**Background**

Fitters, plant maintenance crews and hire yards lift machines where there is no crane and no power. They need a manual chain hoist for 3,000 kg. It hangs from a beam clamp or trolley, and one person works it from the floor. Sales are expected to be 8,000 a year. The maker is a lifting-gear firm with press, machining, welding, heat-treatment and assembly shops and a proof-load rig. Its suppliers cover forgings, iron, steel and light-alloy castings, plastics, sintered parts, springs, tube, chain and standard parts.

**Goals**

- Lift 3,000 kg through 3 m.
- Hand pull at rated load: 360 N at most.
- Hand chain pulled per metre of lift: 125 m at most.
- The load stays where it is, at any height, when the hand chain is released.
- Running the chain out to either end must not drop the load.
- Distance between the two hook seats, fully raised: 490 mm at most.
- Mass with all chain: 22 kg at most, so that one person can carry it up a ladder.

**Constraints**

- Body at most 210 mm wide and 185 mm deep.
- Load chain from stock: EN 818-7, grade 80, 8 x 24 mm, 26.5 mm wide. Its breaking force is at least 4 times its working pull.
- Hand chain from stock: 5 x 32 mm, 19 mm wide, hanging at least 2.5 m below the body.
- Both hooks take the 19 mm pin of a 3.25 t shackle. The upper one also takes a 25 mm bar. Both have latches that shut by themselves.
- No permanent set at a proof load of 4,500 kg.
- Duty: about 100 full lifts at rated load a year, for ten years.
- Used in dust and damp air, stored indoors.

---

**What one person's pull has to do**

The load is 29.4 kN. At an assumed efficiency of 80%, a 360 N pull needs at least 29,430 / (0.8 × 360) = 102 m of hand chain per metre of lift. The brief allows 125, so the ratio has to fall between the two.

A self-locking worm would also hold the load, but it runs below 50% efficiency. At 45% it needs a ratio of 182. Spur gears with a separate brake are the way in.

**One fall or two**

Grade 80 chain of 8 mm breaks at about 80 kN (800 MPa × 100.5 mm²). One fall would carry the whole load with a factor of 2.7, which fails. Two falls carry 14.7 kN each, a factor of 5.5. The price is twice the chain: 275 links, 6.6 m and about 9.2 kg.

The load sheave has four pockets and moves 192 mm of chain a turn. Its mean radius is 30.6 mm, so it needs 14.7 kN × 30.6 mm = 450 N m. The idler in the bottom block has three pockets, which keeps the block small but makes the pull pulse by an estimated tenth.

**Reduction inside 210 by 185 mm**

A seven-pocket hand wheel takes 448 mm of chain a turn. With a gear ratio of 24.3, one turn lifts the hook 192 / 2 / 24.3 = 3.95 mm, or 113 m of hand chain per metre.

One gear pair of that ratio at module 2, with an 8-tooth pinion, would need a wheel about 390 mm across. Two stages fit: 8:54 at module 1.5 and 10:36 at module 2.

The second stage is the heavy one. A single pinion would carry 450 N m / 36 mm = 12.5 kN. Two pinions on opposite sides of the load gear carry 6.3 kN each on teeth 24 mm wide. At the same tooth load one pinion would need 48 mm, and the body would grow from 167 to 191 mm deep. The opposed tooth forces also cancel at the sheave bearings.

The cost is timing. The two clusters share the load only if set correctly, so each disc gear has a 4 mm hole that must face the drive pinion.

The drive shaft runs through the bored sheave, with gears on one side and brake and hand wheel on the other. Where the sheave is fluted for the load gear, 28 mm over a 21.5 mm bore, the torque gives about 160 MPa. Gears, shafts and sheave are 20MnCr5, carburised.

**A brake that the load tightens**

The hand wheel runs on a thread on the drive shaft. Turning it to lift clamps two linings and a ratchet against a seat on the shaft. When the chain is let go, the load turns the shaft back and tightens the stack, and two pawls hold the ratchet. Pulling the other strand unscrews the wheel slightly and lets the load down.

A single-start Tr 16 x 4 thread has a lead angle of 5 degrees, below its friction angle of about 7, and would wedge. Six starts give a 24 mm lead and 29 degrees. The wheel's free travel of 0.5 mm is then 7.5 degrees of turn.

The linings are fibre-filled phenolic, 70 mm outside and 2.5 mm thick. At a friction of 0.35 the one that holds the wheel gives a torque per newton of clamp of 0.35 × 27.5 = 9.6 mm. The thread's is 7 × tan(29° + 7°) = 5 mm. That is 1.9 to 1. The clamp in lifting is about 1.6 kN, or 0.6 MPa on the linings.

**Frame and bearings**

Two 6 mm plates of S355, 180 mm across, stand 44 mm apart on three shouldered stays. Ground pilots of 14.47 mm in 14.5 mm holes line up both plates and the gear bracket. Needle bearings carry the sheave in turned housings, because a 12 mm wide bearing has too little seat in a 6 mm plate.

**Headroom and hooks**

The top hook's crosshead could sit above the body. That adds about 47 mm and leaves 4 mm of the headroom. It goes between the plates instead, 64 mm above the main axis, with 18 mm trunnion holes right through them. Bearing pressure there is 14.7 kN / (18 × 6) = 136 MPa.

The hooks are forged in 42CrMo4. With the latch pushed open, the throats are 28 mm above and 22 mm below.

**Where the chain ends**

The fixed end hangs from two suspension plates on the lower stay. The slack end is held by a swinging lug. If the chain is run right out, the lug swings until its nut lies on the body's rim and takes a whole fall's pull. The anchor is estimated to give way at about 37 kN, 2.5 times that pull. A hand still pulling 360 N to lower adds about 16 kN, though, which leaves 1.2 to 1. A roller on the lower stay leads the slack chain past the suspension plates.

**Making 8,000 a year**

- **Sheet pieces.** Volume pays for press tools. Plates, cheeks, ratchet, pawls and stripper are blanked, so each has one thickness throughout. The covers are drawn from DC01, with generous radii and holes pierced afterwards.
- **Forgings.** Hooks, crossheads and slack lug are drop forged, with flat partings and draft.
- **Castings.** Sheave and idler are investment cast, as their pockets would be slow to mill; the pockets open outward. The hand wheel is sand-cast iron with a ring core for its pockets.
- **Stays, pins and anchor bolts** are cold formed, with any threads or grooves rolled, so their steps have no undercuts.
- **Gears** are hobbed, with profile shift on the small pinions.
- **Linings** are hot pressed to an even thickness.
- **Bought:** chains, needle bearings, composite bushes, circlips, rivets, cross and split pins, and all nuts but the two hook nuts, with their washers and small screws.

**Putting it together**

1. Fit each hook with its spring, latch, crosshead, nut and cross pin.
2. Stand stays, sheave, stripper, guide rollers, top hook, suspension plates and slack lug in the gear plate. Close with the wheel plate.
3. Fit load gear, drive shaft and the two timed clusters, try the gauge in their timing holes, then fit bracket and gear cover.
4. On the other side fit pawl springs, seat, linings, ratchet and pawls. Screw on the hand wheel without grease and secure it with stop washer, castle nut and split pin.
5. Lay in the hand chain and fit its cover.
6. Build the bottom block, reeve the load chain without twist and bolt both ends. Proof load.

**Check against the brief**

- **3,000 kg through 3 m:** met by chain length, as 250 links for two falls of 3 m and the 23 left in the hoist make 273 of 275; strength is covered under proof load.
- **Hand pull, 360 N:** 324 N on average at 80% efficiency; to be tested. If the pull pulses by a tenth, its peaks reach about 356 N, which leaves almost nothing for a poorer efficiency. If the test shows more than 360 N, the gear ratio must rise; the limit on hand chain allows up to 26.7.
- **Hand chain, 125 m per metre:** met, 113 m.
- **Load stays when released:** 1.9 to 1 by calculation; to be tested.
- **Run-out at either end:** the block meets the body at the top. At the bottom the slack anchor has only an estimated 1.2 to 1 if someone keeps pulling, so its strength must be worked out. Both ends are to be tested.
- **Hook distance, 490 mm:** met, 439 mm.
- **Mass, 22 kg:** missed, at about 25 kg. The chains alone are 12 kg. That leaves 10 kg for all else, which now weighs 13: can the buyer accept 25 kg?
- **Body, 210 by 185 mm:** met, 189 mm over the chain mouths and 167 mm over the rivets.
- **Stock chains and factor of 4:** met; sheave, idler and hand wheel are pocketed for them, and the factor is 5.5.
- **Hand chain 2.5 m below:** met, about 2.8 m from a 6 m loop.
- **Hook openings:** the throats pass the bars, at 28 and 22 mm, but the shackle's pin is missed. A common 3.25 t shackle has 27 mm between its jaws, and both bowls are up to 34 mm thick, so it has to hang by its bow. Both bowls must be forged thinner than 27 mm and deeper outward in return, which leaves the seats 439 mm apart. Latch closing is to be tested.
- **Proof load:** missed at the bottom hook, to be tested elsewhere. The idler axle sees 492 MPa at rated load (14.7 kN × 11 mm on 15 mm) and 738 MPa at proof; the anchor bolt sees about 790 MPa at proof. Both are under 16 mm thick, where 42CrMo4 yields from 900 MPa. The bottom hook carries 29.4 kN × 31 mm = 0.9 kN m at rated load on a section 24 mm deep and 34 mm thick. As a curved beam it reaches about 900 MPa at its inner edge at proof. 42CrMo4 of this thickness may yield from 750 MPa, so the hook can take a slight set there. The top hook is as thick and 30 mm deep; by the same sum it reaches about 750 MPa, which leaves it no reserve. The new depth of both thinner bowls must be worked out so that they stay below yield at 4,500 kg.
- **Duty:** to be tested. Flank pressure on the load gears is estimated at 1,850 MPa or more, which suits only short, occasional use. The 1,000 lifts turn each load pinion 112,500 times going up and as often coming down; its life at that count must be worked out.
- **Dust and damp:** missed. Pieces are coated, greased or oiled where it matters, but nothing is sealed. Grease on the linings could use up the brake's reserve. The brake thread opens right beside a lining, where no seal fits, so it runs on a dry lubricating film, bonded to the shaft's thread before assembly, instead of grease. Seals must still keep the grease of the shaft's and sheave's bearings off the linings. Their place and size have to be worked out, and they may take some of the 18 mm of depth left. The model below has neither these seals, nor the film, nor the thinner hook bowls; all must be ready before release.

Two more weak spots remain. The body tilts about 9 degrees under load, because the falls do not hang centrally below the top hook. The wheel cover's flared mouths leave the hand chain room for this; how it runs at that angle is to be tested. A cluster fitted a tooth out may still go together and leave nearly all the load to the other. One tooth of the disc gear moves its timing hole 3.4 mm, so a gauge with two 3.8 mm pins, 35 mm apart, shows the fault. It must fit both 4 mm holes before the bracket goes on, at assembly and at every repair, and one is packed with every set of spare gears.

design.py (build123d, millimetres) builds the pieces and their assembly, and ends with product, the parts list, where each made piece names the folder of its shop programs. Its other words: bodies: what moves as one, the first standing still; joins: how the copies of a body hold; joints: a tree, each at 0 in the pose drawn; stops: copies that meet at the end of a range; couples: gears, screws, belts and cables; followers: pushed along until they touch; springs: their two ends; cables: drawn only; order: each copy with the way it comes from, and how far; show: about six seconds of the product at work; stands: false if it is held, hung or bolted down; mounted: what a wall, door or bench holds; in_place: wound, tied or threaded where it sits; carries: the load of its use; yearly: how many are made in a year; spec: the ratings, loads, sizes and flows of such a product; lead: screwed in along its way. Part 1 of 2:

FILE: design.py
"""Hand chain hoist, 3 t on two falls: two spur stages and a screw-and-ratchet load brake."""
from functools import cache
from math import acos, asin, atan2, cos, degrees, dist, hypot, pi, radians, sin, sqrt, tan

from build123d import *
from build123d.topology import topo_explore_connected_faces


# Places are (across, up) from the main axis; depths count from the plane of the load chain.
RATED_N, HAND_N, LIFT, FALLS = 29430, 343, 3000, 2
AXIS_HEIGHT = 430
END_PLAY = 0.5

# Frame
STAYS = [(-46, 60), (46, 60), (0, -60)]
STAY_THREAD, LOCK_WASHER_T = 14, 3
STAY_D, STAY_FRONT, STAY_BACK = 20, 51, 46
STAY_HOLE, STAY_PILOT = 14.5, 14.47  # ground pilots locate both plates and the gear bracket
PLATE_IN, PLATE_T, PLATE_D = 22, 6, 180
PLATE_OUT = PLATE_IN + PLATE_T
HOUSING_D, HOUSING_FLANGE, HOUSING_L, HOUSING_LIP, NEEDLE_SUNK = 48, 54, 13, 39, 0.2
JOURNAL_D, NEEDLE_OD, NEEDLE_W = 35, 42, 12  # needle bearing HK3512
ROLLERS = [(-38.5, 32.5), (38.5, 32.5)]
ROLLER_D, ROLLER_WAIST, ROLLER_GROOVE, ROLLER_PIN = 24, 10, 11, 8
STRIPPER_TIP, STRIPPER_TOP, STRIPPER_BAR, STRIPPER_TONGUE = -18, -36, 6, 9

# Gears: module, teeth, profile shift, tip diameter
DRIVE_PINION, DISC_GEAR = (1.5, 8, 0.6, 16.2), (1.5, 54, -0.6, 82.2)
LOAD_PINION, LOAD_GEAR = (2, 10, 0.65, 26), (2, 36, -0.4, 74.4)  # shifted out to the centres of the first stage
BACKLASH = 0.1
CENTRES = DISC_GEAR[0] * (DISC_GEAR[1] + DRIVE_PINION[1]) / 2
PINIONS = [(-CENTRES, 0), (CENTRES, 0)]
JOURNAL_END, LOAD_GEAR_W, SPLINE_W, RECESS_D = 32, 24, 20, 50
SHEAVE_END = JOURNAL_END + LOAD_GEAR_W
FLUTES, FLUTE_W, FLUTE_ROOT, SPLINE_PLAY = 6, 7, 28, 0.1
DISC_AT, DISC_T, DISC_BORE, DISC_SPLINE = SHEAVE_END + 1.5, 10, 19, 23
TIMING_AT, TIMING_D = (0, 29), 4  # the clusters share the load when the marks of both disc gears face the drive pinion
BUSH_BORE, BUSH_OD, BUSH_L = 12, 14, 7
BRACKET_T, BRACKET_R, BRACKET_W, BRACKET_SPAN, BRACKET_ARM = 4, 6, 50, 76, 30
FEET_W, FEET_L, FEET_R = 60, 143, 11.5  # the legs pass between the disc gears
BRACKET_RISE = DISC_AT + DISC_T + 1.4 - PLATE_OUT
BORE_FRONT, BORE_BACK, BORE_STEP, SHAFT_PLAY = 21.5, 19, 26, 0.06  # the drive shaft's greased bearings and thrust step in the sheave

# Covers
BODY_D, OVAL_L, OVAL_W, OVAL_R, CROWN_R = 184, 188, 88, 12, 14
COVER_T, SKIRT, CROWN_H, OVAL_H = 1.5, 5, 19, 55
SEAT_H = SKIRT + BRACKET_T + COVER_T
BROW_W, BROW_FOOT, DIMPLE_W, DIMPLE_R, DIMPLE_SLOPE = 62, 34, 32, 12, 40
FLARE_AT, FLARE_ANGLE, FLARE_R = -70, -55, 25
LABEL_L, LABEL_W, LABEL_T, RIVET_HOLE = 155, 61, 1, 3.2
RIVETS = [(x, z) for x in (-47.5, 47.5) for z in (-26.5, 26.5)]
CUP_T, CUP_H, CUP_R, CUP_WASHER_T, CUP_SCREWS = 1.2, 66, 5, 0.9, (30, 150, 270)  # wheel cover
BEAD_RADII, BEAD_DEPTH = (62, 54, 30, 22), 3
CUP_BORE = PLATE_D + 0.4
EXIT_ANGLE, EXIT_H, EXIT_R, LIP_R = 62, 56.5, 8, 2.5  # bell mouths that guide the hand chain, with room for the 9 degrees that the load tilts the body

# Brake
BRAKE_THREAD, BRAKE_PITCH, BRAKE_STARTS = 16, 4, 6  # Tr 16 x 24 (P4): too steep to wedge on the linings or on the stop washer
BRAKE_LEAD, BRAKE_CORE = BRAKE_PITCH * BRAKE_STARTS, BRAKE_THREAD - BRAKE_PITCH
THREAD_ANGLE, CREST_PLAY, FLANK_PLAY, BRAKE_RELIEF, TAIL_THREAD = 30, 0.25, 0.15, 11, 10
SEAT_AT, SEAT_T, SEAT_L, BOSS_D, LINING_D, LINING_T = JOURNAL_END + END_PLAY, 5, 13.5, 36, 70, 2.5
RATCHET_D, RATCHET_ROOT, RATCHET_TEETH, RATCHET_T = 82, 74, 26, 3.8
SEAT_END = SEAT_AT + SEAT_L
RATCHET_AT = SEAT_AT + SEAT_T + LINING_T
HUB_AT, HUB_END, HUB_RECESS = RATCHET_AT + RATCHET_T + LINING_T, 67, (BOSS_D + 2, 2)  # the recess leaves 2.3 for lining wear
WHEEL_AT, WHEEL_D, WHEEL_W, WHEEL_WEB, WHEEL_DISH, WHEEL_RIM, WHEEL_POCKETS = 64, 158, 31, 6, 54, 65, 7
SPLIT_PIN_AT, SPLIT_PIN_D, SHAFT_END = 79, 2.5, 83
PAWL_AT, PAWL_T, PAWL_HUB, PAWL_PIN, PAWL_SEAT, PAWL_COLLAR, PAWL_BITE = 51, 4, 18, 8, 8.04, 12, -35
PAWL_BACK = [(-4, -18), (6, -6)]  # the edge that the spring hooks over
PAWL_WIRE, PAWL_COIL, PAWL_PITCH = 1, 7, 1.5

# Chains: wire, pitch, outside width
LOAD_CHAIN, HAND_CHAIN = (8, 24, 26.5), (5, 32, 19)  # the load chain is EN 818-7
HAND_PAIRS, HAND_TWIST = 5, 20  # of the 3 m drop only the top is drawn
SHEAVE_D, SHEAVE_W, SHEAVE_POCKETS = 70, 36, 4
HOUSING_AT = SHEAVE_W / 2 + END_PLAY
IDLER_D, IDLER_W, IDLER_POCKETS = 53, 40, 3  # the largest wheel that the cheeks cover
AXLE_D, IDLER_BORE, IDLER_SEAT, IDLER_BUSH_L = 15, 15.25, 17, 15  # the bush seats stop short of the chain groove
STRAP_L, STRAP_TILT, STRAP_EYE, STRAP_END = 46, 5.5, 32.5, 22
STRAP_T, STRAP_IN, ANCHOR_BOLT, ANCHOR_HOLE = 5, LOAD_CHAIN[0] / 2 + END_PLAY, 10, 10.2
ANCHOR_HEAD, ANCHOR_HEAD_H, ANCHOR_TAIL, SOCKET_AF, SOCKET_DEPTH = 16, 7, 14, 8, 4
SPACER_D, SPACER_BORE, SPACER_L = 25, STAY_D + 1, PLATE_IN - STRAP_IN - STRAP_T - END_PLAY
SLACK_ROLLER_D, SLACK_ROLLER_L = 32, 2 * STRAP_IN - END_PLAY / 2
LUG_PIVOT, LUG_L, LUG_TILT, LUG_IN = (-60, -44), 58, 10.5, LOAD_CHAIN[0] / 2  # the slack chain has 31 clear between lug and roller
LUG_T, LUG_EYE, LUG_END, LUG_BORE = 14, 30, 21, 16  # when the chain runs out, it swings until its nut lies on the body's rim and takes a whole fall's load
LUG_W, SLACK_X = 14, -22.5

# Bottom block
BLOCK_X, PIN_GAP, PIN_D, PIN_HOLE = 27, 57, 12, 12.25
CHEEK_W, CHEEK_TOP, CHEEK_WAIST, CHEEK_WAIST_AT, CHEEK_BOTTOM = 65, 33, 39, -32, -74
CHEEK_CROWN, CHEEK_FLANK = (10, 29.5), 65
CHEEK_IN, CHEEK_T = IDLER_W / 2 + END_PLAY, 6
CLIP_AT = CHEEK_IN + CHEEK_T + 0.4

# Hooks, about the middle of the bowl. A row is: inner edge, outer edge, thickness, step down from bead to flank
HOOK_ROWS = [
    ((7, 54), (-10, 54), 19, 0), ((4, 47), (-15, 48), 21, 0), ((0, 38), (-26, 41), 26, 0.2),
    ((-5, 29), (-36, 34), 31, 0.3), ((-18, 14), (-48.5, 18), 34, 0.3), ((-23.5, 0), (-53, 0), 34, 0.3),
    ((-20.5, -12), (-46, -27), 34, 0.3), ((-12, -20.5), (-26.5, -46), 34, 0.3), ((0, -23.5), (0, -50.5), 32, 0.3),
    ((12, -20.5), (23.5, -41), 29, 0.3), ((21, -11), (38, -21), 24, 0.3), ((23.5, 3), (41.5, 0), 19, 0.2),
    ((26, 12.5), (41, 9), 14, 0.1), ((30.5, 20), (42, 16), 12, 0), ((36, 26.5), (44.5, 21.5), 10, 0),
    ((39, 28.5), (45, 24.5), 7.5, 0), ((41, 29), (44, 27), 3.5, 0)]
SPRING_ROW, SADDLE_ROW, LATCH_ROW, HOOK_DRAFT = 3, 8, 11, 7
TOP_HOOK, BOTTOM_HOOK = (1, 71), (0.82, 45.5)  # size, and from the bowl to the shank's shoulder
TOP_PIN_AT, TOP_PIN_D, TOP_PIN_END = 64, 18, PLATE_OUT + 2  # the trunnions pass right through the plates
SHANK_D, SHANK_PITCH, COLLAR_D, HOOK_NUT_D, HOOK_NUT_H, CROSS_PIN = 18, 1.5, 25, 30, 8, 4
CROSS_PIN_L, NUT_SLOT_W, NUT_SLOT_H = 24, 4.5, 6.5
SPIGOT_D, SPIGOT_L, HOOK_PLAY = 23.5, 10, 1  # the nut's spigot makes its thread one diameter long
HEAD_D, HEAD_BELOW, HEAD_ABOVE, HEAD_BORE, HEAD_SEAT = 38, 10, 7, 18.5, HOOK_NUT_D + 2  # crossheads
HEAD_RECESS = (SPIGOT_D + END_PLAY, SPIGOT_L + END_PLAY)
SHANK_L = HOOK_PLAY + HEAD_BELOW + HEAD_ABOVE + HOOK_NUT_H
LATCH_T, LATCH_W, LATCH_BACK, LATCH_EAR, LATCH_TIP, LATCH_HOLE, LATCH_LUG = 1, 20, 5, 3.8, 5, 3.2, 3.5
LATCH_WIRE, LATCH_COIL, LATCH_PITCH, LATCH_TURNS, LATCH_LEG, LATCH_PRELOAD = 0.9, 3, 0.92, 6, 16, 40
LATCH_OPEN = (54, 53)  # top and bottom: the latch lies on the hook's neck and leaves a throat of 28 and 22
SLEEVE_D, SLEEVE_WALL, SLEEVE_L, SLEEVE_HOLE = 4.2, 0.5, LATCH_W - 2 * LATCH_T - 0.2, 4.4  # the latch's pivot

# Blind rivets 3 x 6
BLIND_RIVET_D = 3  # body diameter
BLIND_RIVET_GRIP = LABEL_T + COVER_T
BLIND_RIVET_HEAD = 6.3  # head diameter
BLIND_RIVET_RIM = 0.45  # thickness of the head's rim, over the sheet
BLIND_RIVET_CROWN = 1.3  # height of the head over the sheet
BLIND_RIVET_SINK = 0.0  # depth of the 120 degree countersink, 0 for a dome head
BLIND_RIVET_BULB = 4.3  # diameter of the set blind end
BLIND_RIVET_MANDREL = 2  # mandrel diameter

# DIN 471 by shaft: groove, thickness, back, lug height, plier hole, gap
CIRCLIPS = {8: (7.6, 0.8, 1.5, 3.2, 1.2, 1.8), 12: (11.5, 1, 1.8, 3.3, 1.7, 3.3), 35: (33, 1.5, 3.9, 5.6, 2.5, 5)}
UP = (Align.CENTER, Align.CENTER, Align.MIN)


def polar(radius, angle, about=(0, 0)):
    return about[0] + radius * cos(radians(angle)), about[1] + radius * sin(radians(angle))


def bearing(a, b):
    return degrees(atan2(b[1] - a[1], b[0] - a[0]))


def knee(a, from_a, b, from_b):
    """The point at these distances from a and b, on the right of the way from a to b."""
    span = dist(a, b)
    return polar(from_a, bearing(a, b) - degrees(acos((from_a**2 + span**2 - from_b**2) / (2 * from_a * span))), a)


def steps(z, *lengths):
    """Outline (r, z) of a shaft from z on; each length is: diameter, where it ends, and chamfers at its start and end."""
    points = []
    for d, end, *edges in lengths:
        first, last = edges or (0, 0)
        points += [(d / 2 - first, z), (d / 2, z + first), (d / 2, end - last), (d / 2 - last, end)]
        z = end
    return list(dict.fromkeys(points))


def both_ends(half):
    return [(r, -z) for r, z in half[:0:-1]] + half[1:]


def clip_end(d, at):
    """The lengths of a pin's end with a DIN 471 groove."""
    groove, t = CIRCLIPS[d][:2]
    return (d, at), (groove, at + t + 0.1), (d, at + t + 1.8, 0, 0.5)


def turned(outline, bore=0):
    with BuildPart() as body:
        with BuildSketch(Plane.XZ):
            Polygon((bore / 2, outline[0][1]), *outline, (bore / 2, outline[-1][1]), align=None)
        revolve(axis=Axis.Z)
    return body.part


def ring(outside, bore, height):
    with BuildPart() as body:
        Cylinder(outside / 2, height, align=UP)
        Hole(bore / 2)
    return body.part


def wire_path(start, heading, moves):
    """Wire from start, level along heading: ("FEED", length), ("TURN", angle) or ("BEND", angle, radius, pitch), to the left at first."""
    at, path = Location(start, (0, 0, heading)), []
    for word, amount, *coil in moves:
        if word == "FEED":
            path.append(at * Edge.make_line((0, 0), (amount, 0)))
            at *= Pos(amount, 0)
        elif word == "TURN":
            at *= Rot(amount, 0, 0)
        else:
            (r, pitch), n = coil, int(amount / 30) if coil[1] else 2
            places = [at * Pos(0, r) * Rot(0, 0, amount * k / n) * Pos(0, -r, pitch * amount / 360 * k / n) for k in range(n + 1)]
            points, ends = [p.position for p in places], [p.x_axis.direction for p in (at, places[-1])]
            path.append(Edge.make_spline(points, ends, scale=False) if pitch else Edge.make_three_point_arc(*points))
            at = places[-1]
    return Wire(path)


def bent_wire(d, start, heading, moves):
    with BuildPart() as wire:
        with BuildSketch(Plane(start, z_dir=polar(1, heading))):
            Circle(d / 2)
        sweep(path=wire_path(start, heading, moves))
    return wire.part


# Chains and their wheels. A chain bends about the wire of the links that lie in the pockets.

def pitch_radius(chain, pockets):
    return hypot(chain[1] / sin(pi / 2 / pockets), chain[0] / cos(pi / 2 / pockets)) / 2


def half_pocket(chain, pockets):
    return degrees(asin((chain[1] + chain[0]) / 2 / pitch_radius(chain, pockets)))


def wrap(chain, pockets, first, count, centre=(0, 0)):
    """The chain's joints round a wheel, anticlockwise from the pocket at the angle first."""
    half = half_pocket(chain, pockets)
    return [polar(pitch_radius(chain, pockets), first + k // 2 * 360 / pockets + (half if k % 2 else -half), centre) for k in range(count)]


def strand(chain, start, heading, count, lying):
    """The next joints of a straight run; lying is 1 if its first link is one that lies in pockets, else -1."""
    return [polar(k * chain[1] + k % 2 * lying * chain[0], heading, start) for k in range(1, count + 1)]


DEAD_END = polar(STRAP_L, STRAP_TILT - 90, STAYS[2])
SLACK_END = polar(LUG_L, LUG_TILT - 90, LUG_PIVOT)
END_REACH = LOAD_CHAIN[1] - (LOAD_CHAIN[0] + ANCHOR_BOLT) / 2
IDLER_ENTRY = wrap(LOAD_CHAIN, IDLER_POCKETS, 180, 1, (BLOCK_X, 0))[0]
AXLE = (BLOCK_X, DEAD_END[1] - sqrt(END_REACH**2 - (IDLER_ENTRY[0] - DEAD_END[0]) ** 2) - IDLER_ENTRY[1])
TRUNNION = polar(PIN_GAP, -90, AXLE)
UNDER_IDLER = wrap(LOAD_CHAIN, IDLER_POCKETS, 180, 5, AXLE)
SHEAVE_ENTRY = knee(UNDER_IDLER[-1], 5 * LOAD_CHAIN[1] + LOAD_CHAIN[0], (0, 0), pitch_radius(LOAD_CHAIN, SHEAVE_POCKETS))
SHEAVE_TURN = bearing((0, 0), SHEAVE_ENTRY) - half_pocket(LOAD_CHAIN, SHEAVE_POCKETS)


def links(chain, joints, twists=()):
    """One link from each joint to the next; the first stands upright."""
    d, pitch, width = chain
    with BuildPart() as link:
        with BuildSketch(mode=Mode.PRIVATE) as oval:
            SlotOverall(pitch + d + 0.02, width - d)
        with BuildSketch(Plane(oval.wire() @ 0, z_dir=oval.wire() % 0)):
            Circle(d / 2)
        sweep(path=oval.wire())
        with Locations(Location((0, width / 2 - 0.58 * d, 0), (0, 90, 0))):
            Cylinder(d / 2, 0.4 * d)  # the butt weld, trimmed on the outside
    return Part([Pos((a[0] + b[0]) / 2, (a[1] + b[1]) / 2) * Rot(0, 0, bearing(a, b)) * Rot(k % 2 * 90 + (k in twists) * HAND_TWIST, 0, 0) * link.solid()
                 for k, (a, b) in enumerate(zip(joints, joints[1:]))])


def make_load_chain():
    """From the dead end under the idler, over the sheave and round the slack loop."""
    short, long = LOAD_CHAIN[1] - LOAD_CHAIN[0], LOAD_CHAIN[1] + LOAD_CHAIN[0]
    fall = strand(LOAD_CHAIN, UNDER_IDLER[-1], bearing(UNDER_IDLER[-1], SHEAVE_ENTRY), 4, 1)
    over = wrap(LOAD_CHAIN, SHEAVE_POCKETS, SHEAVE_TURN, 6)[1:]
    slack = strand(LOAD_CHAIN, over[-1], bearing(over[-1], polar((SLACK_ROLLER_D + LOAD_CHAIN[2] + END_PLAY) / 2, 180, STAYS[2])), 3, -1)
    slack.append(polar(long, -degrees(acos((SLACK_X - slack[-1][0]) / long)), slack[-1]))
    slack += strand(LOAD_CHAIN, slack[-1], -90, 2, -1)  # the full lift needs 6 m more chain in this loop
    last = polar(END_REACH, -85, SLACK_END)
    bottom = knee(last, long, slack[-1], short)
    ends = [polar(short, bearing(joint, bolt), joint) for joint, bolt in ((UNDER_IDLER[0], DEAD_END), (last, SLACK_END))]
    return links(LOAD_CHAIN, [ends[0], *UNDER_IDLER, *fall, *over, *slack, bottom, last, ends[1]])


def make_hand_chain():
    over = wrap(HAND_CHAIN, WHEEL_POCKETS, 90 - 720 / WHEEL_POCKETS, 9)[1:]
    half = over + strand(HAND_CHAIN, over[-1], -90, 2 * HAND_PAIRS + 1, 1)
    joints = half + [(-x, half[-1][1] + half[0][1] - z) for x, z in half[1:]]
    return links(HAND_CHAIN, joints, [k + side for k in range(len(over) + 1, len(half) - 3) for side in (0, len(half) - 1)])


def pocket_wheel(chain, pockets, diameter, width, play=0.3, ribbed=False):
    """A flanged wheel about z: pockets for the lying links, a groove for the upright ones, wedge teeth between.
    If ribbed, the groove is a straight slot through each tooth, and a solid rib joins the halves under each pocket."""
    d, pitch, link_w = chain
    radius, half = pitch_radius(chain, pockets), pi / pockets
    floor = sqrt(radius**2 - (pitch + d) ** 2 / 4) - d / 2
    root = sqrt(radius**2 - (pitch - d) ** 2 / 4) - link_w / 2 - play
    groove, side = d / 2 + 0.7 + play, link_w / 2 + 0.45 + play
    with BuildPart() as pocket:
        for z in (-side, 0, side):
            tooth = pitch / 2 - d - play + 0.45 * (abs(z) - groove)
            flank = [(x, x * tan(half) - tooth / cos(half)) for x in (floor, diameter / 2 + 1)]
            with BuildSketch(Plane.XY.offset(z)):
                Polygon(*[(x, -y) for x, y in flank], *flank[::-1], align=None)
        loft(ruled=True)
        fillet(pocket.edges().filter_by(lambda e: e.center().X < diameter / 2 and abs(e.center().Z) > side - 1), 2)
    with BuildPart() as wheel:
        Cylinder(diameter / 2, width)
        with BuildSketch(Plane.XZ) as channel:
            Polygon((root, -groove), (diameter / 2 + 1, -groove - 1.5), (diameter / 2 + 1, groove + 1.5), (root, groove), align=None)
            fillet(channel.vertices().group_by(Axis.X)[0], d / 2)
        if ribbed:
            slot = extrude(amount=diameter, both=True, mode=Mode.PRIVATE)
            with PolarLocations(0, pockets, degrees(half)):
                add(slot, mode=Mode.SUBTRACT)
        else:
            revolve(axis=Axis.Z, mode=Mode.SUBTRACT)
        with PolarLocations(0, pockets):
            add(pocket.part, mode=Mode.SUBTRACT)
    return wheel.part


def spline(play=0):
    """Section of the sheave's fluted end."""
    with BuildSketch() as section:
        Circle(JOURNAL_D / 2 + play)
        with PolarLocations(FLUTE_ROOT / 2 + FLUTE_W, FLUTES):
            SlotOverall(2 * (FLUTE_W - play), FLUTE_W - 2 * play, mode=Mode.SUBTRACT)
    return section.sketch


GEAR_CLIP_AT = JOURNAL_END + SPLINE_W + 2 * SPLINE_PLAY
SHEAVE_HUB = steps(-JOURNAL_END, (JOURNAL_D, GEAR_CLIP_AT, 0.5, 0), clip_end(JOURNAL_D, GEAR_CLIP_AT)[1], (JOURNAL_D, SHEAVE_END, 0, 0.5))


def make_load_sheave():
    with BuildPart() as sheave:
        add(pocket_wheel(LOAD_CHAIN, SHEAVE_POCKETS, SHEAVE_D, SHEAVE_W))
        add(turned([*SHEAVE_HUB[:2], (JOURNAL_D / 2, -SHEAVE_W / 2)]))
        add(turned([(JOURNAL_D / 2, SHEAVE_W / 2), *SHEAVE_HUB[2:]]))
        with BuildSketch(Plane.XY.offset(JOURNAL_END)):
            Circle(JOURNAL_D)
            add(spline(), mode=Mode.SUBTRACT)
        extrude(amount=LOAD_GEAR_W, mode=Mode.SUBTRACT)
        with Locations((0, 0, SHEAVE_END)):
            CounterBoreHole(BORE_BACK / 2, BORE_FRONT / 2, SHEAVE_END - BORE_STEP)
    return sheave.part


def make_idler():
    with BuildPart() as idler:
        add(pocket_wheel(LOAD_CHAIN, IDLER_POCKETS, IDLER_D, IDLER_W, ribbed=True))
        with Locations(Pos(0, 0, IDLER_W / 2), Location((0, 0, -IDLER_W / 2), (180, 0, 0))):
            CounterBoreHole(IDLER_BORE / 2, IDLER_SEAT / 2, IDLER_BUSH_L)
    return idler.part


# The brake thread's grooves: root and crest radius, width at the root, and the z at which the first one crosses +x
WHEEL_TURN = 90
ROOT_W = BRAKE_PITCH / 2 - (BRAKE_PITCH / 2 + 2 * CREST_PLAY) * tan(radians(THREAD_ANGLE / 2))
SHAFT_GROOVE = (BRAKE_CORE / 2 - CREST_PLAY, BRAKE_THREAD / 2, ROOT_W + FLANK_PLAY, SEAT_END + BRAKE_PITCH / 2)
WHEEL_GROOVE = (BRAKE_THREAD / 2 + CREST_PLAY, BRAKE_CORE / 2, ROOT_W, SEAT_END - BRAKE_PITCH + BRAKE_LEAD * WHEEL_TURN / 360 - WHEEL_AT)


def thread_groove(root, crest, width, z):
    """One turn of one start."""
    depth = 1.1 * (crest - root)
    mouth = width / 2 + abs(depth) * tan(radians(THREAD_ANGLE / 2))
    with BuildPart() as groove:
        with BuildLine():
            Helix(BRAKE_LEAD, BRAKE_LEAD, root, center=(0, 0, z))
        with BuildSketch(Plane.XZ):
            Polygon((root, z - width / 2), (root + depth, z - mouth), (root + depth, z + mouth), (root, z + width / 2), align=None)
        sweep(is_frenet=True)
    return groove.part


def wheel_casting():
    with BuildPart() as wheel:
        add(pocket_wheel(HAND_CHAIN, WHEEL_POCKETS, WHEEL_D, WHEEL_W, play=1))
        with Locations(Rot(0, 0, 0), Rot(180, 0, 0)):
            add(turned([(WHEEL_DISH, WHEEL_WEB / 2), (WHEEL_RIM, WHEEL_W / 2)]), mode=Mode.SUBTRACT)
        add(turned([(LINING_D / 2, HUB_AT - WHEEL_AT), (LINING_D / 2 + 2, -WHEEL_WEB / 2), (BOSS_D / 2 + 1, WHEEL_WEB / 2), (BOSS_D / 2, HUB_END - WHEEL_AT)]))
        fillet(wheel.edges().filter_by(GeomType.CIRCLE).filter_by(lambda e: LINING_D / 2 + 1 < e.radius < WHEEL_DISH + 1), 4)
    return wheel.part


def make_hand_wheel():
    with BuildPart() as wheel:
        add(wheel_casting())
        with Locations(Location((0, 0, HUB_AT - WHEEL_AT), (180, 0, 0))):
            CounterBoreHole(BRAKE_CORE / 2, HUB_RECESS[0] / 2, HUB_RECESS[1])
        with PolarLocations(0, BRAKE_STARTS):
            add(thread_groove(*WHEEL_GROOVE), mode=Mode.SUBTRACT)
    return wheel.part


# Frame

def side_plate(seats, seat_d):
    with BuildPart() as plate:
        with BuildSketch():
            Circle(PLATE_D / 2)
            for places, d in (([(0, 0)], HOUSING_D), (seats, seat_d), (STAYS, STAY_HOLE), (ROLLERS, ROLLER_PIN + 0.2),
                              ([(0, TOP_PIN_AT)], TOP_PIN_D), ([LUG_PIVOT], PIN_HOLE)):
                with Locations(places):
                    Circle(d / 2, mode=Mode.SUBTRACT)
            with Locations((0, STRIPPER_TOP - STRIPPER_BAR / 2)):
                RectangleRounded(PLATE_T + 0.4, STRIPPER_BAR + 0.4, 0.5, mode=Mode.SUBTRACT)
        extrude(amount=PLATE_T)
    return plate.part


def make_gear_plate():
    return side_plate(PINIONS, BUSH_OD)


def round_rim(radius, z):
    """Places of the wheel cover's screws, pointing outward."""
    return [Rot(0, 0, angle) * Location((radius, 0, z), (0, 90, 0)) for angle in CUP_SCREWS]


def make_wheel_plate():
    with BuildPart() as plate:
        add(side_plate([(-PAWL_AT, 0), (PAWL_AT, 0)], PAWL_PIN))
        with Locations(round_rim(PLATE_D / 2, PLATE_T / 2)):
            CounterBoreHole(3.3 / 2, 2, 9, 12)  # M4, 9 deep
    return plate.part


PILOT_ENDS = (END_PLAY - PLATE_OUT, PLATE_OUT + BRACKET_T)
STAY = steps(-STAY_BACK, (STAY_THREAD, PILOT_ENDS[0], 1.3, 0), (STAY_PILOT, -PLATE_IN), (STAY_D, PLATE_IN), (STAY_PILOT, PILOT_ENDS[1]), (STAY_THREAD, STAY_FRONT, 0, 1.3))
HOUSING = steps(0, (HOUSING_FLANGE, PLATE_IN - HOUSING_AT), (HOUSING_D + 0.05, HOUSING_L, 0, 0.5))
ROLLER = both_ends(steps(0, (ROLLER_WAIST, ROLLER_GROOVE / 2), (ROLLER_D, PLATE_IN - END_PLAY, 0, 1), (ROLLER_PIN, PLATE_OUT - END_PLAY, 0, 0.5)))
ANCHOR_PIN = steps(-PLATE_OUT, (PIN_D, END_PLAY - PLATE_IN, 0.5, 0), (LUG_BORE + 2, LUG_IN), (LUG_BORE - 0.2, PLATE_IN - END_PLAY), (PIN_D, PLATE_OUT, 0, 0.5))
BOLT_GRIP, SCREW_GRIP = 2 * (STRAP_IN + STRAP_T), 2 * LUG_IN + LUG_T


def make_stay():
    return turned(STAY)


def make_bearing_housing():  # pressing it into the plate closes its bore to N7
    with BuildPart() as housing:
        add(turned(HOUSING, HOUSING_LIP))
        Cylinder(NEEDLE_OD / 2, NEEDLE_SUNK + NEEDLE_W, align=UP, mode=Mode.SUBTRACT)
    return housing.part


def make_guide_roller():
    return turned(ROLLER)


def make_anchor_pin():
    return turned(ANCHOR_PIN)


def make_spacer():
    return ring(SPACER_D, SPACER_BORE, SPACER_L)


def make_slack_roller():  # it fills the gap between the suspension plates and leads the slack chain past them
    return ring(SLACK_ROLLER_D, SPACER_BORE, SLACK_ROLLER_L)


def make_stripper():
    with BuildPart() as stripper:
        with BuildSketch() as blank:
            Rectangle(2 * (PLATE_OUT - END_PLAY), STRIPPER_BAR, align=(Align.CENTER, Align.MAX))
            Rectangle(STRIPPER_TONGUE, STRIPPER_TIP - STRIPPER_TOP, align=(Align.CENTER, Align.MIN))
            with GridLocations(2 * PLATE_IN - END_PLAY - STRIPPER_TONGUE, 0, 2, 1):
                Rectangle(STRIPPER_TONGUE, STRIPPER_BAR + 1.5, align=(Align.CENTER, Align.MAX))  # shoulders
            fillet(blank.vertices().filter_by_position(Axis.X, -STRIPPER_TONGUE, STRIPPER_TONGUE), 3)
        extrude(amount=PLATE_T)
    return stripper.part


def make_suspension_plate():
    with BuildPart() as strap:
        with BuildSketch() as blank:
            Circle(STRAP_EYE / 2)
            SlotCenterPoint((0, -STRAP_L / 2), (0, 0), STRAP_END)
            fillet(blank.vertices().filter_by_position(Axis.Y, -STRAP_L / 2, -1), 20)
            Circle(STAY_D / 2 + 0.15, mode=Mode.SUBTRACT)
            with Locations((0, -STRAP_L)):
                Circle(ANCHOR_HOLE / 2, mode=Mode.SUBTRACT)
        extrude(amount=STRAP_T)
    return strap.part


def lug_forging():
    with BuildPart() as forging:
        with BuildSketch() as blank:
            Rectangle(LUG_W, LUG_L, align=(Align.CENTER, Align.MAX))
            Circle(LUG_EYE / 2)
            with Locations((0, -LUG_L)):
                Circle(LUG_END / 2)
            fillet(blank.vertices().filter_by(lambda v: abs(v.X) < LUG_W / 2 + 1), 10)
        extrude(amount=LUG_T / 2, taper=5)
        fillet(forging.edges().group_by(Axis.Z)[-1], 1.5)
        mirror(about=Plane.XY)
    return forging.part


def make_slack_lug():
    with BuildPart() as lug:
        add(lug_forging())
        Hole(LUG_BORE / 2)
        with Locations((0, -LUG_L)):
            Hole(ANCHOR_HOLE / 2)
    return lug.part


def make_anchor_bolt():  # M10, plain where the chain bears
    with BuildPart() as bolt:
        add(hexagon(ANCHOR_HEAD, ANCHOR_HEAD_H))
        add(turned(steps(-BOLT_GRIP - ANCHOR_TAIL, (ANCHOR_BOLT, 0, 1, 0))))
    return bolt.part


def make_anchor_screw():  # M10, plain where the chain bears
    with BuildPart() as screw:
        add(turned(steps(-SCREW_GRIP - ANCHOR_TAIL, (ANCHOR_BOLT, 0, 1, 0), (ANCHOR_HEAD, ANCHOR_HEAD_H, 0, 1))))
        with BuildSketch(Plane.XY.offset(ANCHOR_HEAD_H)):
            RegularPolygon(SOCKET_AF / 2, 6, major_radius=False)
        extrude(amount=-SOCKET_DEPTH, mode=Mode.SUBTRACT)
    return screw.part


# Covers

def creases(body):
    """The sharp edges above the rim."""
    def sharp(edge):
        normals = [Face(face).normal_at(edge @ 0.4) for face in topo_explore_connected_faces(edge, body)]
        return (edge @ 0.4).Z > 0.01 and normals[0].get_angle(normals[-1]) > 3
    return body.edges().filter_by(sharp)


@cache
def cover_form(inset):
    """The gear cover as a solid, this far inside its outer skin: a domed lid, three dimples for the nuts, and the oval."""
    grow = inset * tan(radians(90 - DIMPLE_SLOPE) / 2)
    side, room = DIMPLE_W / 2 + grow, 100
    with BuildPart() as dimples:
        with BuildSketch(Plane.XY.offset(SEAT_H - inset)):
            with Locations([(way * (BROW_W + room) / 2, BROW_FOOT + room / 2) for way in (-1, 1)]):
                RectangleRounded(room + 2 * grow, room + 2 * grow, DIMPLE_R + grow)
            with BuildLine():
                flank, radii = [polar(60, FLARE_ANGLE, (side, FLARE_AT)), (side, FLARE_AT), (side, -10)], [FLARE_R - grow, DIMPLE_R + grow]
                edge = FilletPolyline(*flank, *[(-x, y) for x, y in flank[::-1]], radius=radii + radii[::-1])
                Line(edge @ 0, edge @ 1)
            make_face()
        extrude(amount=12, taper=-DIMPLE_SLOPE)
        fillet(dimples.edges().group_by(Axis.Z)[0], 6 + inset)
    with BuildPart() as form:
        Cylinder(BODY_D / 2 - inset, CROWN_H - inset, align=UP)
        fillet(form.edges().sort_by(Axis.Z)[-1], CROWN_R - inset)
        add(dimples.part, mode=Mode.SUBTRACT)
        fillet(creases(form.part), 5 - inset)
        with BuildSketch():
            SlotOverall(OVAL_L - 2 * inset, OVAL_W - 2 * inset)
        extrude(amount=OVAL_H - inset)
        fillet(form.edges().group_by(Axis.Z)[-1], OVAL_R - inset)
        fillet(creases(form.part), 4 + inset)
    return form.part


def make_gear_cover():
    with BuildPart() as cover:
        add(cover_form(0))
        add(cover_form(COVER_T), mode=Mode.SUBTRACT)
        with Locations(STAYS):
            Hole(STAY_THREAD / 2 + 0.5)
        with Locations(RIVETS):
            Hole(RIVET_HOLE / 2)
    return cover.part


def make_rating_plate():
    with BuildPart() as label:
        with BuildSketch():
            SlotOverall(LABEL_L, LABEL_W)
            with Locations(RIVETS):
                Circle(RIVET_HOLE / 2, mode=Mode.SUBTRACT)
        extrude(amount=LABEL_T)
    return label.part


def cup_form(out):
    """The wheel cover as a solid, this far outside its inner skin; a sunk ring stiffens its floor, and its wall flares into two mouths."""
    top, lean, half = CUP_H + out, out * tan(radians(10)), radians(EXIT_ANGLE / 2)
    bead = [(r + way * lean, top - sunk * BEAD_DEPTH) for r, way, sunk in zip(BEAD_RADII, (-1, -1, 1, 1), (0, 1, 1, 0))]
    with BuildPart() as mouth:
        with BuildSketch():
            flank = [(x, x * tan(half) + out / cos(half)) for x in (0.25 * CUP_BORE, 0.6 * CUP_BORE + out)]
            Polygon(*[(x, -y) for x, y in flank], *flank[::-1], align=None)
        extrude(amount=EXIT_H + out)
        fillet(mouth.edges().group_by(Axis.Z)[-1].filter_by(Axis.Y, reverse=True), EXIT_R + out)
    with BuildPart() as form:
        add(turned([(CUP_BORE / 2 + out, 0), (CUP_BORE / 2 + out, top), *bead]))
        fillet(form.edges().group_by(Axis.Z)[-1], CUP_R + out)
        fillet(form.edges().filter_by(lambda e: abs(e.center().Z + BEAD_DEPTH - top) < 0.1), CUP_R - out)
        with Locations(Rot(0, 0, -EXIT_ANGLE / 2), Rot(0, 0, 180 + EXIT_ANGLE / 2)):
            add(mouth.part)
        fillet(creases(form.part).filter_by(lambda e: hypot(e.center().X, e.center().Y) < CUP_BORE / 2 + LIP_R), LIP_R + CUP_T - out)
    return form.part


def make_wheel_cover():
    with BuildPart() as cover:
        add(cup_form(CUP_T))
        add(cup_form(0), mode=Mode.SUBTRACT)
        Cylinder(CUP_BORE / 2 + CUP_T + LIP_R + 0.6, 3 * CUP_H, mode=Mode.INTERSECT)
        with Locations(round_rim(CUP_BORE / 2, PLATE_T)):
            Hole(4.5 / 2, 2 * CUP_T)
    return cover.part


# Gear train

def toothed(module, teeth, shift, tip, backlash=BACKLASH):
    """Section of a hobbed 20 degree spur gear with a tooth on +x."""
    alpha, pitch_r, corner = radians(20), module * teeth / 2, 0.3 * module
    thick = module * (pi / 2 + 2 * shift * tan(alpha)) - backlash
    deep = module * (1.25 - shift) - corner
    flank = []
    for slope in (pi / 2, radians(45), radians(28), alpha):  # the root fillet that the hob's corner leaves
        x, y = deep / tan(slope) + corner * cos(slope), pitch_r - deep - corner * sin(slope)
        flank.append((hypot(x, y), (thick / 2 + deep * tan(alpha) + corner / cos(alpha) + deep / tan(slope)) / pitch_r - atan2(x, y)))
    for r in [flank[-1][0] + (tip / 2 - flank[-1][0]) * share for share in (0.15, 0.4, 0.7, 1)]:  # the involute
        pressure = acos(pitch_r * cos(alpha) / r)
        flank.append((r, thick / 2 / pitch_r + tan(alpha) - alpha - tan(pressure) + pressure))
    with BuildSketch() as section:
        with BuildLine():
            for k in range(teeth):
                rise, fall, following = ([polar(r, (k + step) * 360 / teeth + way * degrees(a)) for r, a in flank] for step, way in ((0, -1), (0, 1), (1, -1)))
                add([Edge.make_spline(rise), Edge.make_three_point_arc(rise[-1], polar(tip / 2, k * 360 / teeth), fall[-1]),
                     Edge.make_spline(fall), Edge.make_line(fall[0], following[0])])
        make_face()
    return section.sketch


DRIVE_SHAFT = steps(-DISC_AT - DISC_T - 0.5, (DRIVE_PINION[3], 1.5 - DISC_AT, 0.4, 0), (9.9, -BORE_STEP - 13), (BORE_FRONT - SHAFT_PLAY, -BORE_STEP),
                    (BORE_BACK - SHAFT_PLAY, SEAT_END), (BRAKE_RELIEF, SEAT_END + BRAKE_PITCH), (BRAKE_THREAD, HUB_END + END_PLAY, 0, 1), (TAIL_THREAD, SHAFT_END, 0, 1))
PINION_SHAFT = steps(PLATE_IN, (BUSH_BORE - 0.03, PLATE_OUT + 1.2, 0.5, 0), (LOAD_PINION[3], DISC_AT, 0.5, 0), (DISC_SPLINE, DISC_AT + DISC_T),
                     (BUSH_BORE - 0.03, DISC_AT + DISC_T + BUSH_L, 0, 0.5))


def geared_shaft(outline, gear, start, end):
    with BuildPart() as shaft:
        add(turned(outline))
        with BuildSketch(Plane.XY.offset(start)):
            Circle(gear[3])
            add(toothed(*gear[:3], gear[3] + 0.2), mode=Mode.SUBTRACT)
        extrude(amount=end - start, mode=Mode.SUBTRACT)
    return shaft.part


def two_flats(play=0):
    """Section of the two flats that drive the brake seat."""
    with BuildSketch() as section:
        Circle((BORE_BACK + play) / 2)
        Rectangle(BRAKE_THREAD + play, 2 * BORE_BACK, mode=Mode.INTERSECT)
    return section.sketch


def make_drive_shaft():
    with BuildPart() as shaft:
        add(geared_shaft(DRIVE_SHAFT, DRIVE_PINION, DRIVE_SHAFT[0][1], DRIVE_SHAFT[2][1]))
        with BuildSketch(Plane.XY.offset(SEAT_AT)):
            Circle(BORE_BACK)
            add(two_flats(), mode=Mode.SUBTRACT)
        extrude(amount=SEAT_L, mode=Mode.SUBTRACT)
        with PolarLocations(0, BRAKE_STARTS):
            add(thread_groove(*SHAFT_GROOVE), mode=Mode.SUBTRACT)
        with Locations(Location((0, 0, SPLIT_PIN_AT), (90, 0, 0))):
            Hole(SPLIT_PIN_D / 2)
    return shaft.part


def make_pinion_shaft():  # its topped teeth are the disc gear's spline
    return geared_shaft(PINION_SHAFT, LOAD_PINION, PLATE_OUT, DISC_AT + DISC_T)


def disc_spline():
    return toothed(*LOAD_PINION[:3], DISC_SPLINE + 0.06, backlash=0.02)


def make_disc_gear():
    with BuildPart() as gear:
        with BuildSketch():
            add(toothed(*DISC_GEAR))
            add(disc_spline(), mode=Mode.SUBTRACT)
            Circle(DISC_BORE / 2, mode=Mode.SUBTRACT)
        extrude(amount=DISC_T)
        with Locations(TIMING_AT):
            Hole(TIMING_D / 2)
    return gear.part


def make_load_gear():
    with BuildPart() as gear:
        with BuildSketch():
            add(toothed(*LOAD_GEAR))
            add(spline(SPLINE_PLAY), rotation=SHEAVE_TURN, mode=Mode.SUBTRACT)
        extrude(amount=LOAD_GEAR_W)
        with Locations((0, 0, SPLINE_W)):
            Cylinder(RECESS_D / 2, LOAD_GEAR_W, align=UP, mode=Mode.SUBTRACT)
    return gear.part


def bracket_top():
    with BuildSketch() as top:
        Rectangle(BRACKET_W, BRACKET_SPAN - 2 * BRACKET_R)
        SlotCenterToCenter(2 * CENTRES, BRACKET_ARM)
        fillet(top.vertices().filter_by(lambda v: abs(v.X) < CENTRES - 1 and abs(v.Y) < BRACKET_ARM / 2 + 1), 14)
        with Locations(PINIONS):
            Circle(BUSH_OD / 2, mode=Mode.SUBTRACT)
    return top.sketch


def bracket_feet():
    """The bracket seen from above; the upper foot has an ear round each stay and a notch for the trunnion."""
    with BuildSketch() as feet:
        RectangleRounded(FEET_W, FEET_L, FEET_R)
        with Locations((0, FEET_L / 2 - FEET_R)):
            SlotCenterToCenter(2 * STAYS[1][0], 2 * FEET_R)
        fillet(feet.vertices().filter_by_position(Axis.Y, 0, FEET_L / 2 - 1.5 * FEET_R), 1)
        with Locations((0, FEET_L / 2)):
            SlotCenterToCenter(FEET_L - 2 * TOP_PIN_AT, TOP_PIN_D + 1, rotation=90, mode=Mode.SUBTRACT)
    return feet.sketch


def make_gear_bracket():
    leg, low, high = (BRACKET_SPAN + BRACKET_T) / 2, BRACKET_T / 2, BRACKET_RISE + BRACKET_T / 2
    flank = [(BODY_D / 2, 0), (FEET_W / 2, BRACKET_T + BRACKET_R), (BRACKET_W / 2, BRACKET_RISE - BRACKET_R), (BRACKET_W / 2, OVAL_H)]
    with BuildPart() as bracket:
        with BuildLine(Plane.YZ):
            FilletPolyline((-FEET_L / 2, low), (-leg, low), (-leg, high), (leg, high), (leg, low), (FEET_L / 2, low), radius=BRACKET_R + BRACKET_T / 2)
        with BuildSketch(Plane.XZ.offset(FEET_L / 2)):
            Rectangle(BODY_D, BRACKET_T, align=(Align.CENTER, Align.MIN))
        sweep()
        with BuildSketch(Plane.XZ):
            Polygon(*flank, *[(-x, z) for x, z in flank[::-1]], align=None)
        extrude(amount=FEET_L, both=True, mode=Mode.INTERSECT)
        extrude(bracket_feet(), OVAL_H, mode=Mode.INTERSECT)
        extrude(Pos(0, 0, BRACKET_RISE) * bracket_top(), BRACKET_T)
        with Locations(STAYS):
            Hole(STAY_HOLE / 2)
    return bracket.part


# Brake

BRAKE_SEAT = steps(0, (LINING_D, SEAT_T, 0.5, 0), (BOSS_D - 0.1, SEAT_L, 0, 0.4))
PAWL_CLIPS = (RATCHET_AT + PAWL_T + 0.3, PLATE_IN - 1.2)
PAWL_STUD = steps(PAWL_CLIPS[1] - 1.7, (PAWL_PIN, PAWL_CLIPS[1], 0.5, 0), clip_end(PAWL_PIN, PAWL_CLIPS[1])[1], (PAWL_PIN, PLATE_IN),
                  (PAWL_SEAT, PLATE_OUT), (PAWL_COLLAR, RATCHET_AT), *clip_end(PAWL_PIN, PAWL_CLIPS[0]))


def make_brake_seat():
    with BuildPart() as seat:
        add(turned(BRAKE_SEAT))
        extrude(two_flats(SPLINE_PLAY), SEAT_L, mode=Mode.SUBTRACT)
    return seat.part


def make_friction_disc():
    return ring(LINING_D, BOSS_D + 0.3, LINING_T)


def make_ratchet():
    with BuildPart() as ratchet:
        with BuildSketch() as blank:
            tooth = ((RATCHET_D / 2, -1.5), (RATCHET_D / 2, 0), (RATCHET_ROOT / 2, 0))
            Polygon(*[polar(r, a + k * 360 / RATCHET_TEETH) for k in range(RATCHET_TEETH) for r, a in tooth], align=None)
            fillet(blank.vertices().filter_by(lambda v: hypot(v.X, v.Y) < RATCHET_ROOT / 2 + 1), 0.8)
            Circle(BOSS_D / 2, mode=Mode.SUBTRACT)
        extrude(amount=RATCHET_T)
    return ratchet.part


def make_pawl():
    nose = [polar(r, PAWL_BITE, (-PAWL_AT, 0)) for r in (RATCHET_ROOT / 2, RATCHET_D / 2 + 1.5)]
    with BuildPart() as pawl:
        with BuildSketch() as blank:
            Polygon(*nose, *PAWL_BACK, (0, 0), (1 - PAWL_HUB / 2, 0), polar(11, 31, nose[0]), align=None)
            fillet(blank.vertices(), 0.8)
            Circle(PAWL_HUB / 2)
            Circle(PAWL_PIN / 2 + 0.125, mode=Mode.SUBTRACT)
        extrude(amount=PAWL_T)
    return pawl.part


def make_pawl_pin():
    return turned(PAWL_STUD)


def spring_leg(tip, radius):
    """Length of a leg from a coil about the origin to tip, and its angle off the line from the middle."""
    return sqrt(hypot(*tip) ** 2 - radius**2), degrees(asin(radius / hypot(*tip)))


def pawl_spring_wire():
    """One leg rests on the bearing housing, the other hooks over the pawl's back."""
    rest, heading = spring_leg((-PAWL_AT, 0), PAWL_COIL + (HOUSING_D + PAWL_WIRE) / 2)
    hook = polar(PAWL_WIRE / 2, bearing(*PAWL_BACK) - 90, polar(3, bearing(*PAWL_BACK), PAWL_BACK[0]))
    arm, off = spring_leg(hook, PAWL_COIL)
    wound = 5 * 360 + (bearing((0, 0), hook) + off + heading) % 360
    start = polar(-rest - 4, -heading, polar(PAWL_COIL, -heading - 90))
    return PAWL_WIRE, (*start, PAWL_WIRE), -heading, [("FEED", rest + 4), ("BEND", wound, PAWL_COIL, PAWL_PITCH), ("FEED", arm - 2), ("TURN", 90), ("BEND", 90, 2, 0), ("FEED", PAWL_T)]


def make_pawl_spring():
    return bent_wire(*pawl_spring_wire())


# Hooks and bottom block

def latch_pivot(size):
    return 8 * size, 45 * size


def on_hook(row, size):
    """A point of the hook's inner edge, from the latch's pivot."""
    return tuple(size * p - q for p, q in zip(HOOK_ROWS[row][0], latch_pivot(size)))


def latch_pose(size):
    """Length and direction of the latch that shuts against the inside of the tip."""
    length, off = spring_leg(on_hook(LATCH_ROW, size), LATCH_BACK)
    return length, bearing((0, 0), on_hook(LATCH_ROW, size)) - off


@cache
def hook_half(size):
    """The forged body and its latch lug, above the parting."""
    sections = []
    for inner, outer, thick, step in HOOK_ROWS:
        a, b = Vector(inner) * size, Vector(outer) * size
        heights = ((0, 0), (0.07, 0.55 + step / 3), (0.24, 0.88 + 0.4 * step), (0.42, 1 - step / 3), (0.56, 1 - 0.8 * step), (0.76, 0.88 - 0.6 * step), (0.93, 0.55), (1, 0))
        draft = [((b - a).normalized() * tan(radians(HOOK_DRAFT)) + Vector(0, 0, way)) * thick / 5 for way in (1, -1)]
        arch = Edge.make_spline([a + (b - a) * u + Vector(0, 0, h * thick / 2) for u, h in heights], draft, parameters=[0, 1.5, 2.8, 3.8, 4.6, 5.6, 6.7, 8], scale=False)
        sections.append(Wire([arch, Edge.make_line(b, a)]))
    with BuildPart() as half:
        add(Solid.make_loft(sections))
        with BuildSketch():
            SlotCenterPoint(polar(6, 180, latch_pivot(size)), latch_pivot(size), 2 * LATCH_EAR)
        extrude(amount=LATCH_LUG / 2, taper=HOOK_DRAFT)
    return half.part


def hook_shank(size, shoulder):
    collar = latch_pivot(size)[1] + LATCH_BACK + 0.5
    return [(COLLAR_D / 2 - 7.5, collar - 2), *steps(collar, (COLLAR_D, shoulder, 3, 0), (SHANK_D, shoulder + SHANK_L, 0, 1))]


def hook(size, shoulder):
    with BuildPart() as body:
        add(hook_half(size))
        mirror(about=Plane.XY)
        add(turned(hook_shank(size, shoulder)), rotation=(-90, 0, 0))
        with Locations(latch_pivot(size)):
            Hole(SLEEVE_HOLE / 2)
        with Locations(Location((0, shoulder + SHANK_L - HOOK_NUT_H / 2, 0), (0, 90, 0))):
            Hole(CROSS_PIN / 2)
    return body.part


def make_top_hook():
    return hook(*TOP_HOOK)


def make_bottom_hook():
    return hook(*BOTTOM_HOOK)


HOOK_NUT = steps(-SPIGOT_L, (SPIGOT_D, 0, 0.5, 0), (HOOK_NUT_D, HOOK_NUT_H, 0.3, 3))


def make_hook_nut():  # M18 x 1.5, slotted: the shank's pin lies in the slot wherever the thread starts
    with BuildPart() as nut:
        add(turned(HOOK_NUT, SHANK_D))
        with Locations((0, 0, HOOK_NUT_H - NUT_SLOT_H)):
            Box(2 * HOOK_NUT_D, NUT_SLOT_W, NUT_SLOT_H, align=UP, mode=Mode.SUBTRACT)
    return nut.part


def latch_side(size):
    length = latch_pose(size)[0]
    with BuildSketch() as side:
        with BuildLine():
            edge = FilletPolyline((-LATCH_EAR, LATCH_BACK), (-LATCH_EAR, -LATCH_EAR - 1), (length / 2, LATCH_BACK - LATCH_TIP - 0.5),
                                  (length, LATCH_BACK - LATCH_TIP), (length, LATCH_BACK), radius=[LATCH_EAR, 30, 2.5])
            Line(edge @ 0, edge @ 1)
        make_face()
    return side.sketch


def latch(size):
    with BuildPart() as channel:
        extrude(latch_side(size), LATCH_W / 2, both=True)
        fillet(channel.edges().filter_by(Axis.X).group_by(Axis.Y)[-1], 2 * LATCH_T)
        with BuildSketch(Plane.YZ):
            with Locations((LATCH_BACK - LATCH_T, 0)):
                RectangleRounded(2 * LATCH_W, LATCH_W - 2 * LATCH_T, LATCH_T, align=(Align.MAX, Align.CENTER))
        extrude(amount=latch_pose(size)[0], both=True, mode=Mode.SUBTRACT)
        Hole(LATCH_HOLE / 2)
    return channel.part


def make_top_latch():
    return latch(TOP_HOOK[0])


def make_bottom_latch():
    return latch(BOTTOM_HOOK[0])


def make_latch_sleeve():
    return ring(SLEEVE_D, SLEEVE_D - 2 * SLEEVE_WALL, SLEEVE_L)


def latch_spring_wire(size):
    """A coil each side of the lug: the bow rests on the hook's neck, both tails in the latch."""
    tail = polar(LATCH_BACK - LATCH_T - LATCH_WIRE / 2, latch_pose(size)[1] + 90, polar(LATCH_LEG, latch_pose(size)[1]))
    bow = polar(LATCH_WIRE / 2, -40, on_hook(SPRING_ROW, size))
    (leg, leg_off), (arm, arm_off) = spring_leg(tail, LATCH_COIL), spring_leg(bow, LATCH_COIL)
    heading = bearing(tail, (0, 0)) - leg_off
    wound = LATCH_TURNS * 360 + (bearing((0, 0), bow) + arm_off - heading) % 360
    gap, r = LATCH_LUG + LATCH_WIRE + 0.1, 2 * LATCH_WIRE
    return LATCH_WIRE, (*tail, -gap / 2 - LATCH_PITCH * wound / 360), heading, [
        ("FEED", leg), ("BEND", wound, LATCH_COIL, LATCH_PITCH), ("FEED", arm - r), ("TURN", 90), ("BEND", 90, r, 0), ("FEED", gap - 2 * r),
        ("BEND", 90, r, 0), ("FEED", arm - r), ("TURN", -90), ("BEND", wound, LATCH_COIL, -LATCH_PITCH), ("FEED", leg)]


def make_top_latch_spring():
    return bent_wire(*latch_spring_wire(TOP_HOOK[0]))


def make_bottom_latch_spring():
    return bent_wire(*latch_spring_wire(BOTTOM_HOOK[0]))


TOP_HEAD = both_ends(steps(0, (HEAD_D, PLATE_IN - END_PLAY), (TOP_PIN_D - 0.25, TOP_PIN_END, 0, 0.5)))
BOTTOM_HEAD = both_ends(steps(0, (HEAD_D, CHEEK_IN - 0.2), *clip_end(PIN_D, CLIP_AT)))
IDLER_AXLE = both_ends(steps(0, (AXLE_D - 0.03, CHEEK_IN), *clip_end(PIN_D, CLIP_AT)))
CENTRE_HOLE = 5


def crosshead(outline):
    with BuildPart() as head:
        add(turned(outline))
        Box(2 * HEAD_D, 2 * HEAD_BELOW, 2 * HEAD_D, mode=Mode.INTERSECT)
        with Locations(Plane.ZX.offset(HEAD_ABOVE)):
            Box(HEAD_SEAT, 2 * HEAD_D, HEAD_BELOW, align=UP, mode=Mode.SUBTRACT)
            CounterBoreHole(HEAD_BORE / 2, HEAD_RECESS[0] / 2, HEAD_RECESS[1])
        with Locations(Pos(0, 0, outline[0][1]), Rot(180, 0, 0) * Pos(0, 0, outline[0][1])):
            Cone(CENTRE_HOLE / 2, 0, CENTRE_HOLE / 2, align=UP, mode=Mode.SUBTRACT)
    return head.part


def make_top_crosshead():
    return crosshead(TOP_HEAD)


def make_bottom_crosshead():
    return crosshead(BOTTOM_HEAD)


def make_idler_axle():
    return turned(IDLER_AXLE)

def make_cheek():
    waist = CHEEK_WAIST / 2
    with BuildPart() as cheek:
        with BuildSketch() as blank:
            with BuildLine():
                TangentArc((0, CHEEK_TOP), CHEEK_CROWN, tangent=(1, 0))
                RadiusArc(CHEEK_CROWN, (CHEEK_W / 2, 0), CHEEK_FLANK)
                Polyline((CHEEK_W / 2, 0), (waist, CHEEK_WAIST_AT), (waist, CHEEK_BOTTOM + waist))
                RadiusArc((waist, CHEEK_BOTTOM + waist), (0, CHEEK_BOTTOM), waist)
                mirror(about=Plane.YZ)
            make_face()
            fillet(blank.vertices().filter_by_position(Axis.Y, CHEEK_WAIST_AT - 1, 1), 4)
            with Locations((0, 0), (0, -PIN_GAP)):
                Circle(PIN_HOLE / 2, mode=Mode.SUBTRACT)
        extrude(amount=CHEEK_T)
    return cheek.part


# Standard parts

def crowned(flats, height):
    return [(0.48 * flats, 0), (0.6 * flats, 0.07 * flats), (0.6 * flats, height - 0.07 * flats), (0.48 * flats, height)]


def hexagon(flats, height):
    with BuildPart() as body:
        with BuildSketch():
            RegularPolygon(flats / 2, 6, major_radius=False)
        extrude(amount=height)
        add(turned(crowned(flats, height)), mode=Mode.INTERSECT)
    return body.part


def make_nut(d, flats, height, collar=0):
    with BuildPart() as nut:
        add(hexagon(flats, height))
        if collar:
            add(turned([(0.47 * flats, height), (0.4 * flats, height + collar)]))
        Hole(d / 2)
    return nut.part


def make_castle_nut():
    with BuildPart() as nut:
        add(make_nut(10, 16, 12))
        with Locations([Location((0, 0, 8), (0, 0, angle)) for angle in (30, 90, 150)]):
            Box(20, 2.8, 4, align=UP, mode=Mode.SUBTRACT)
    return nut.part
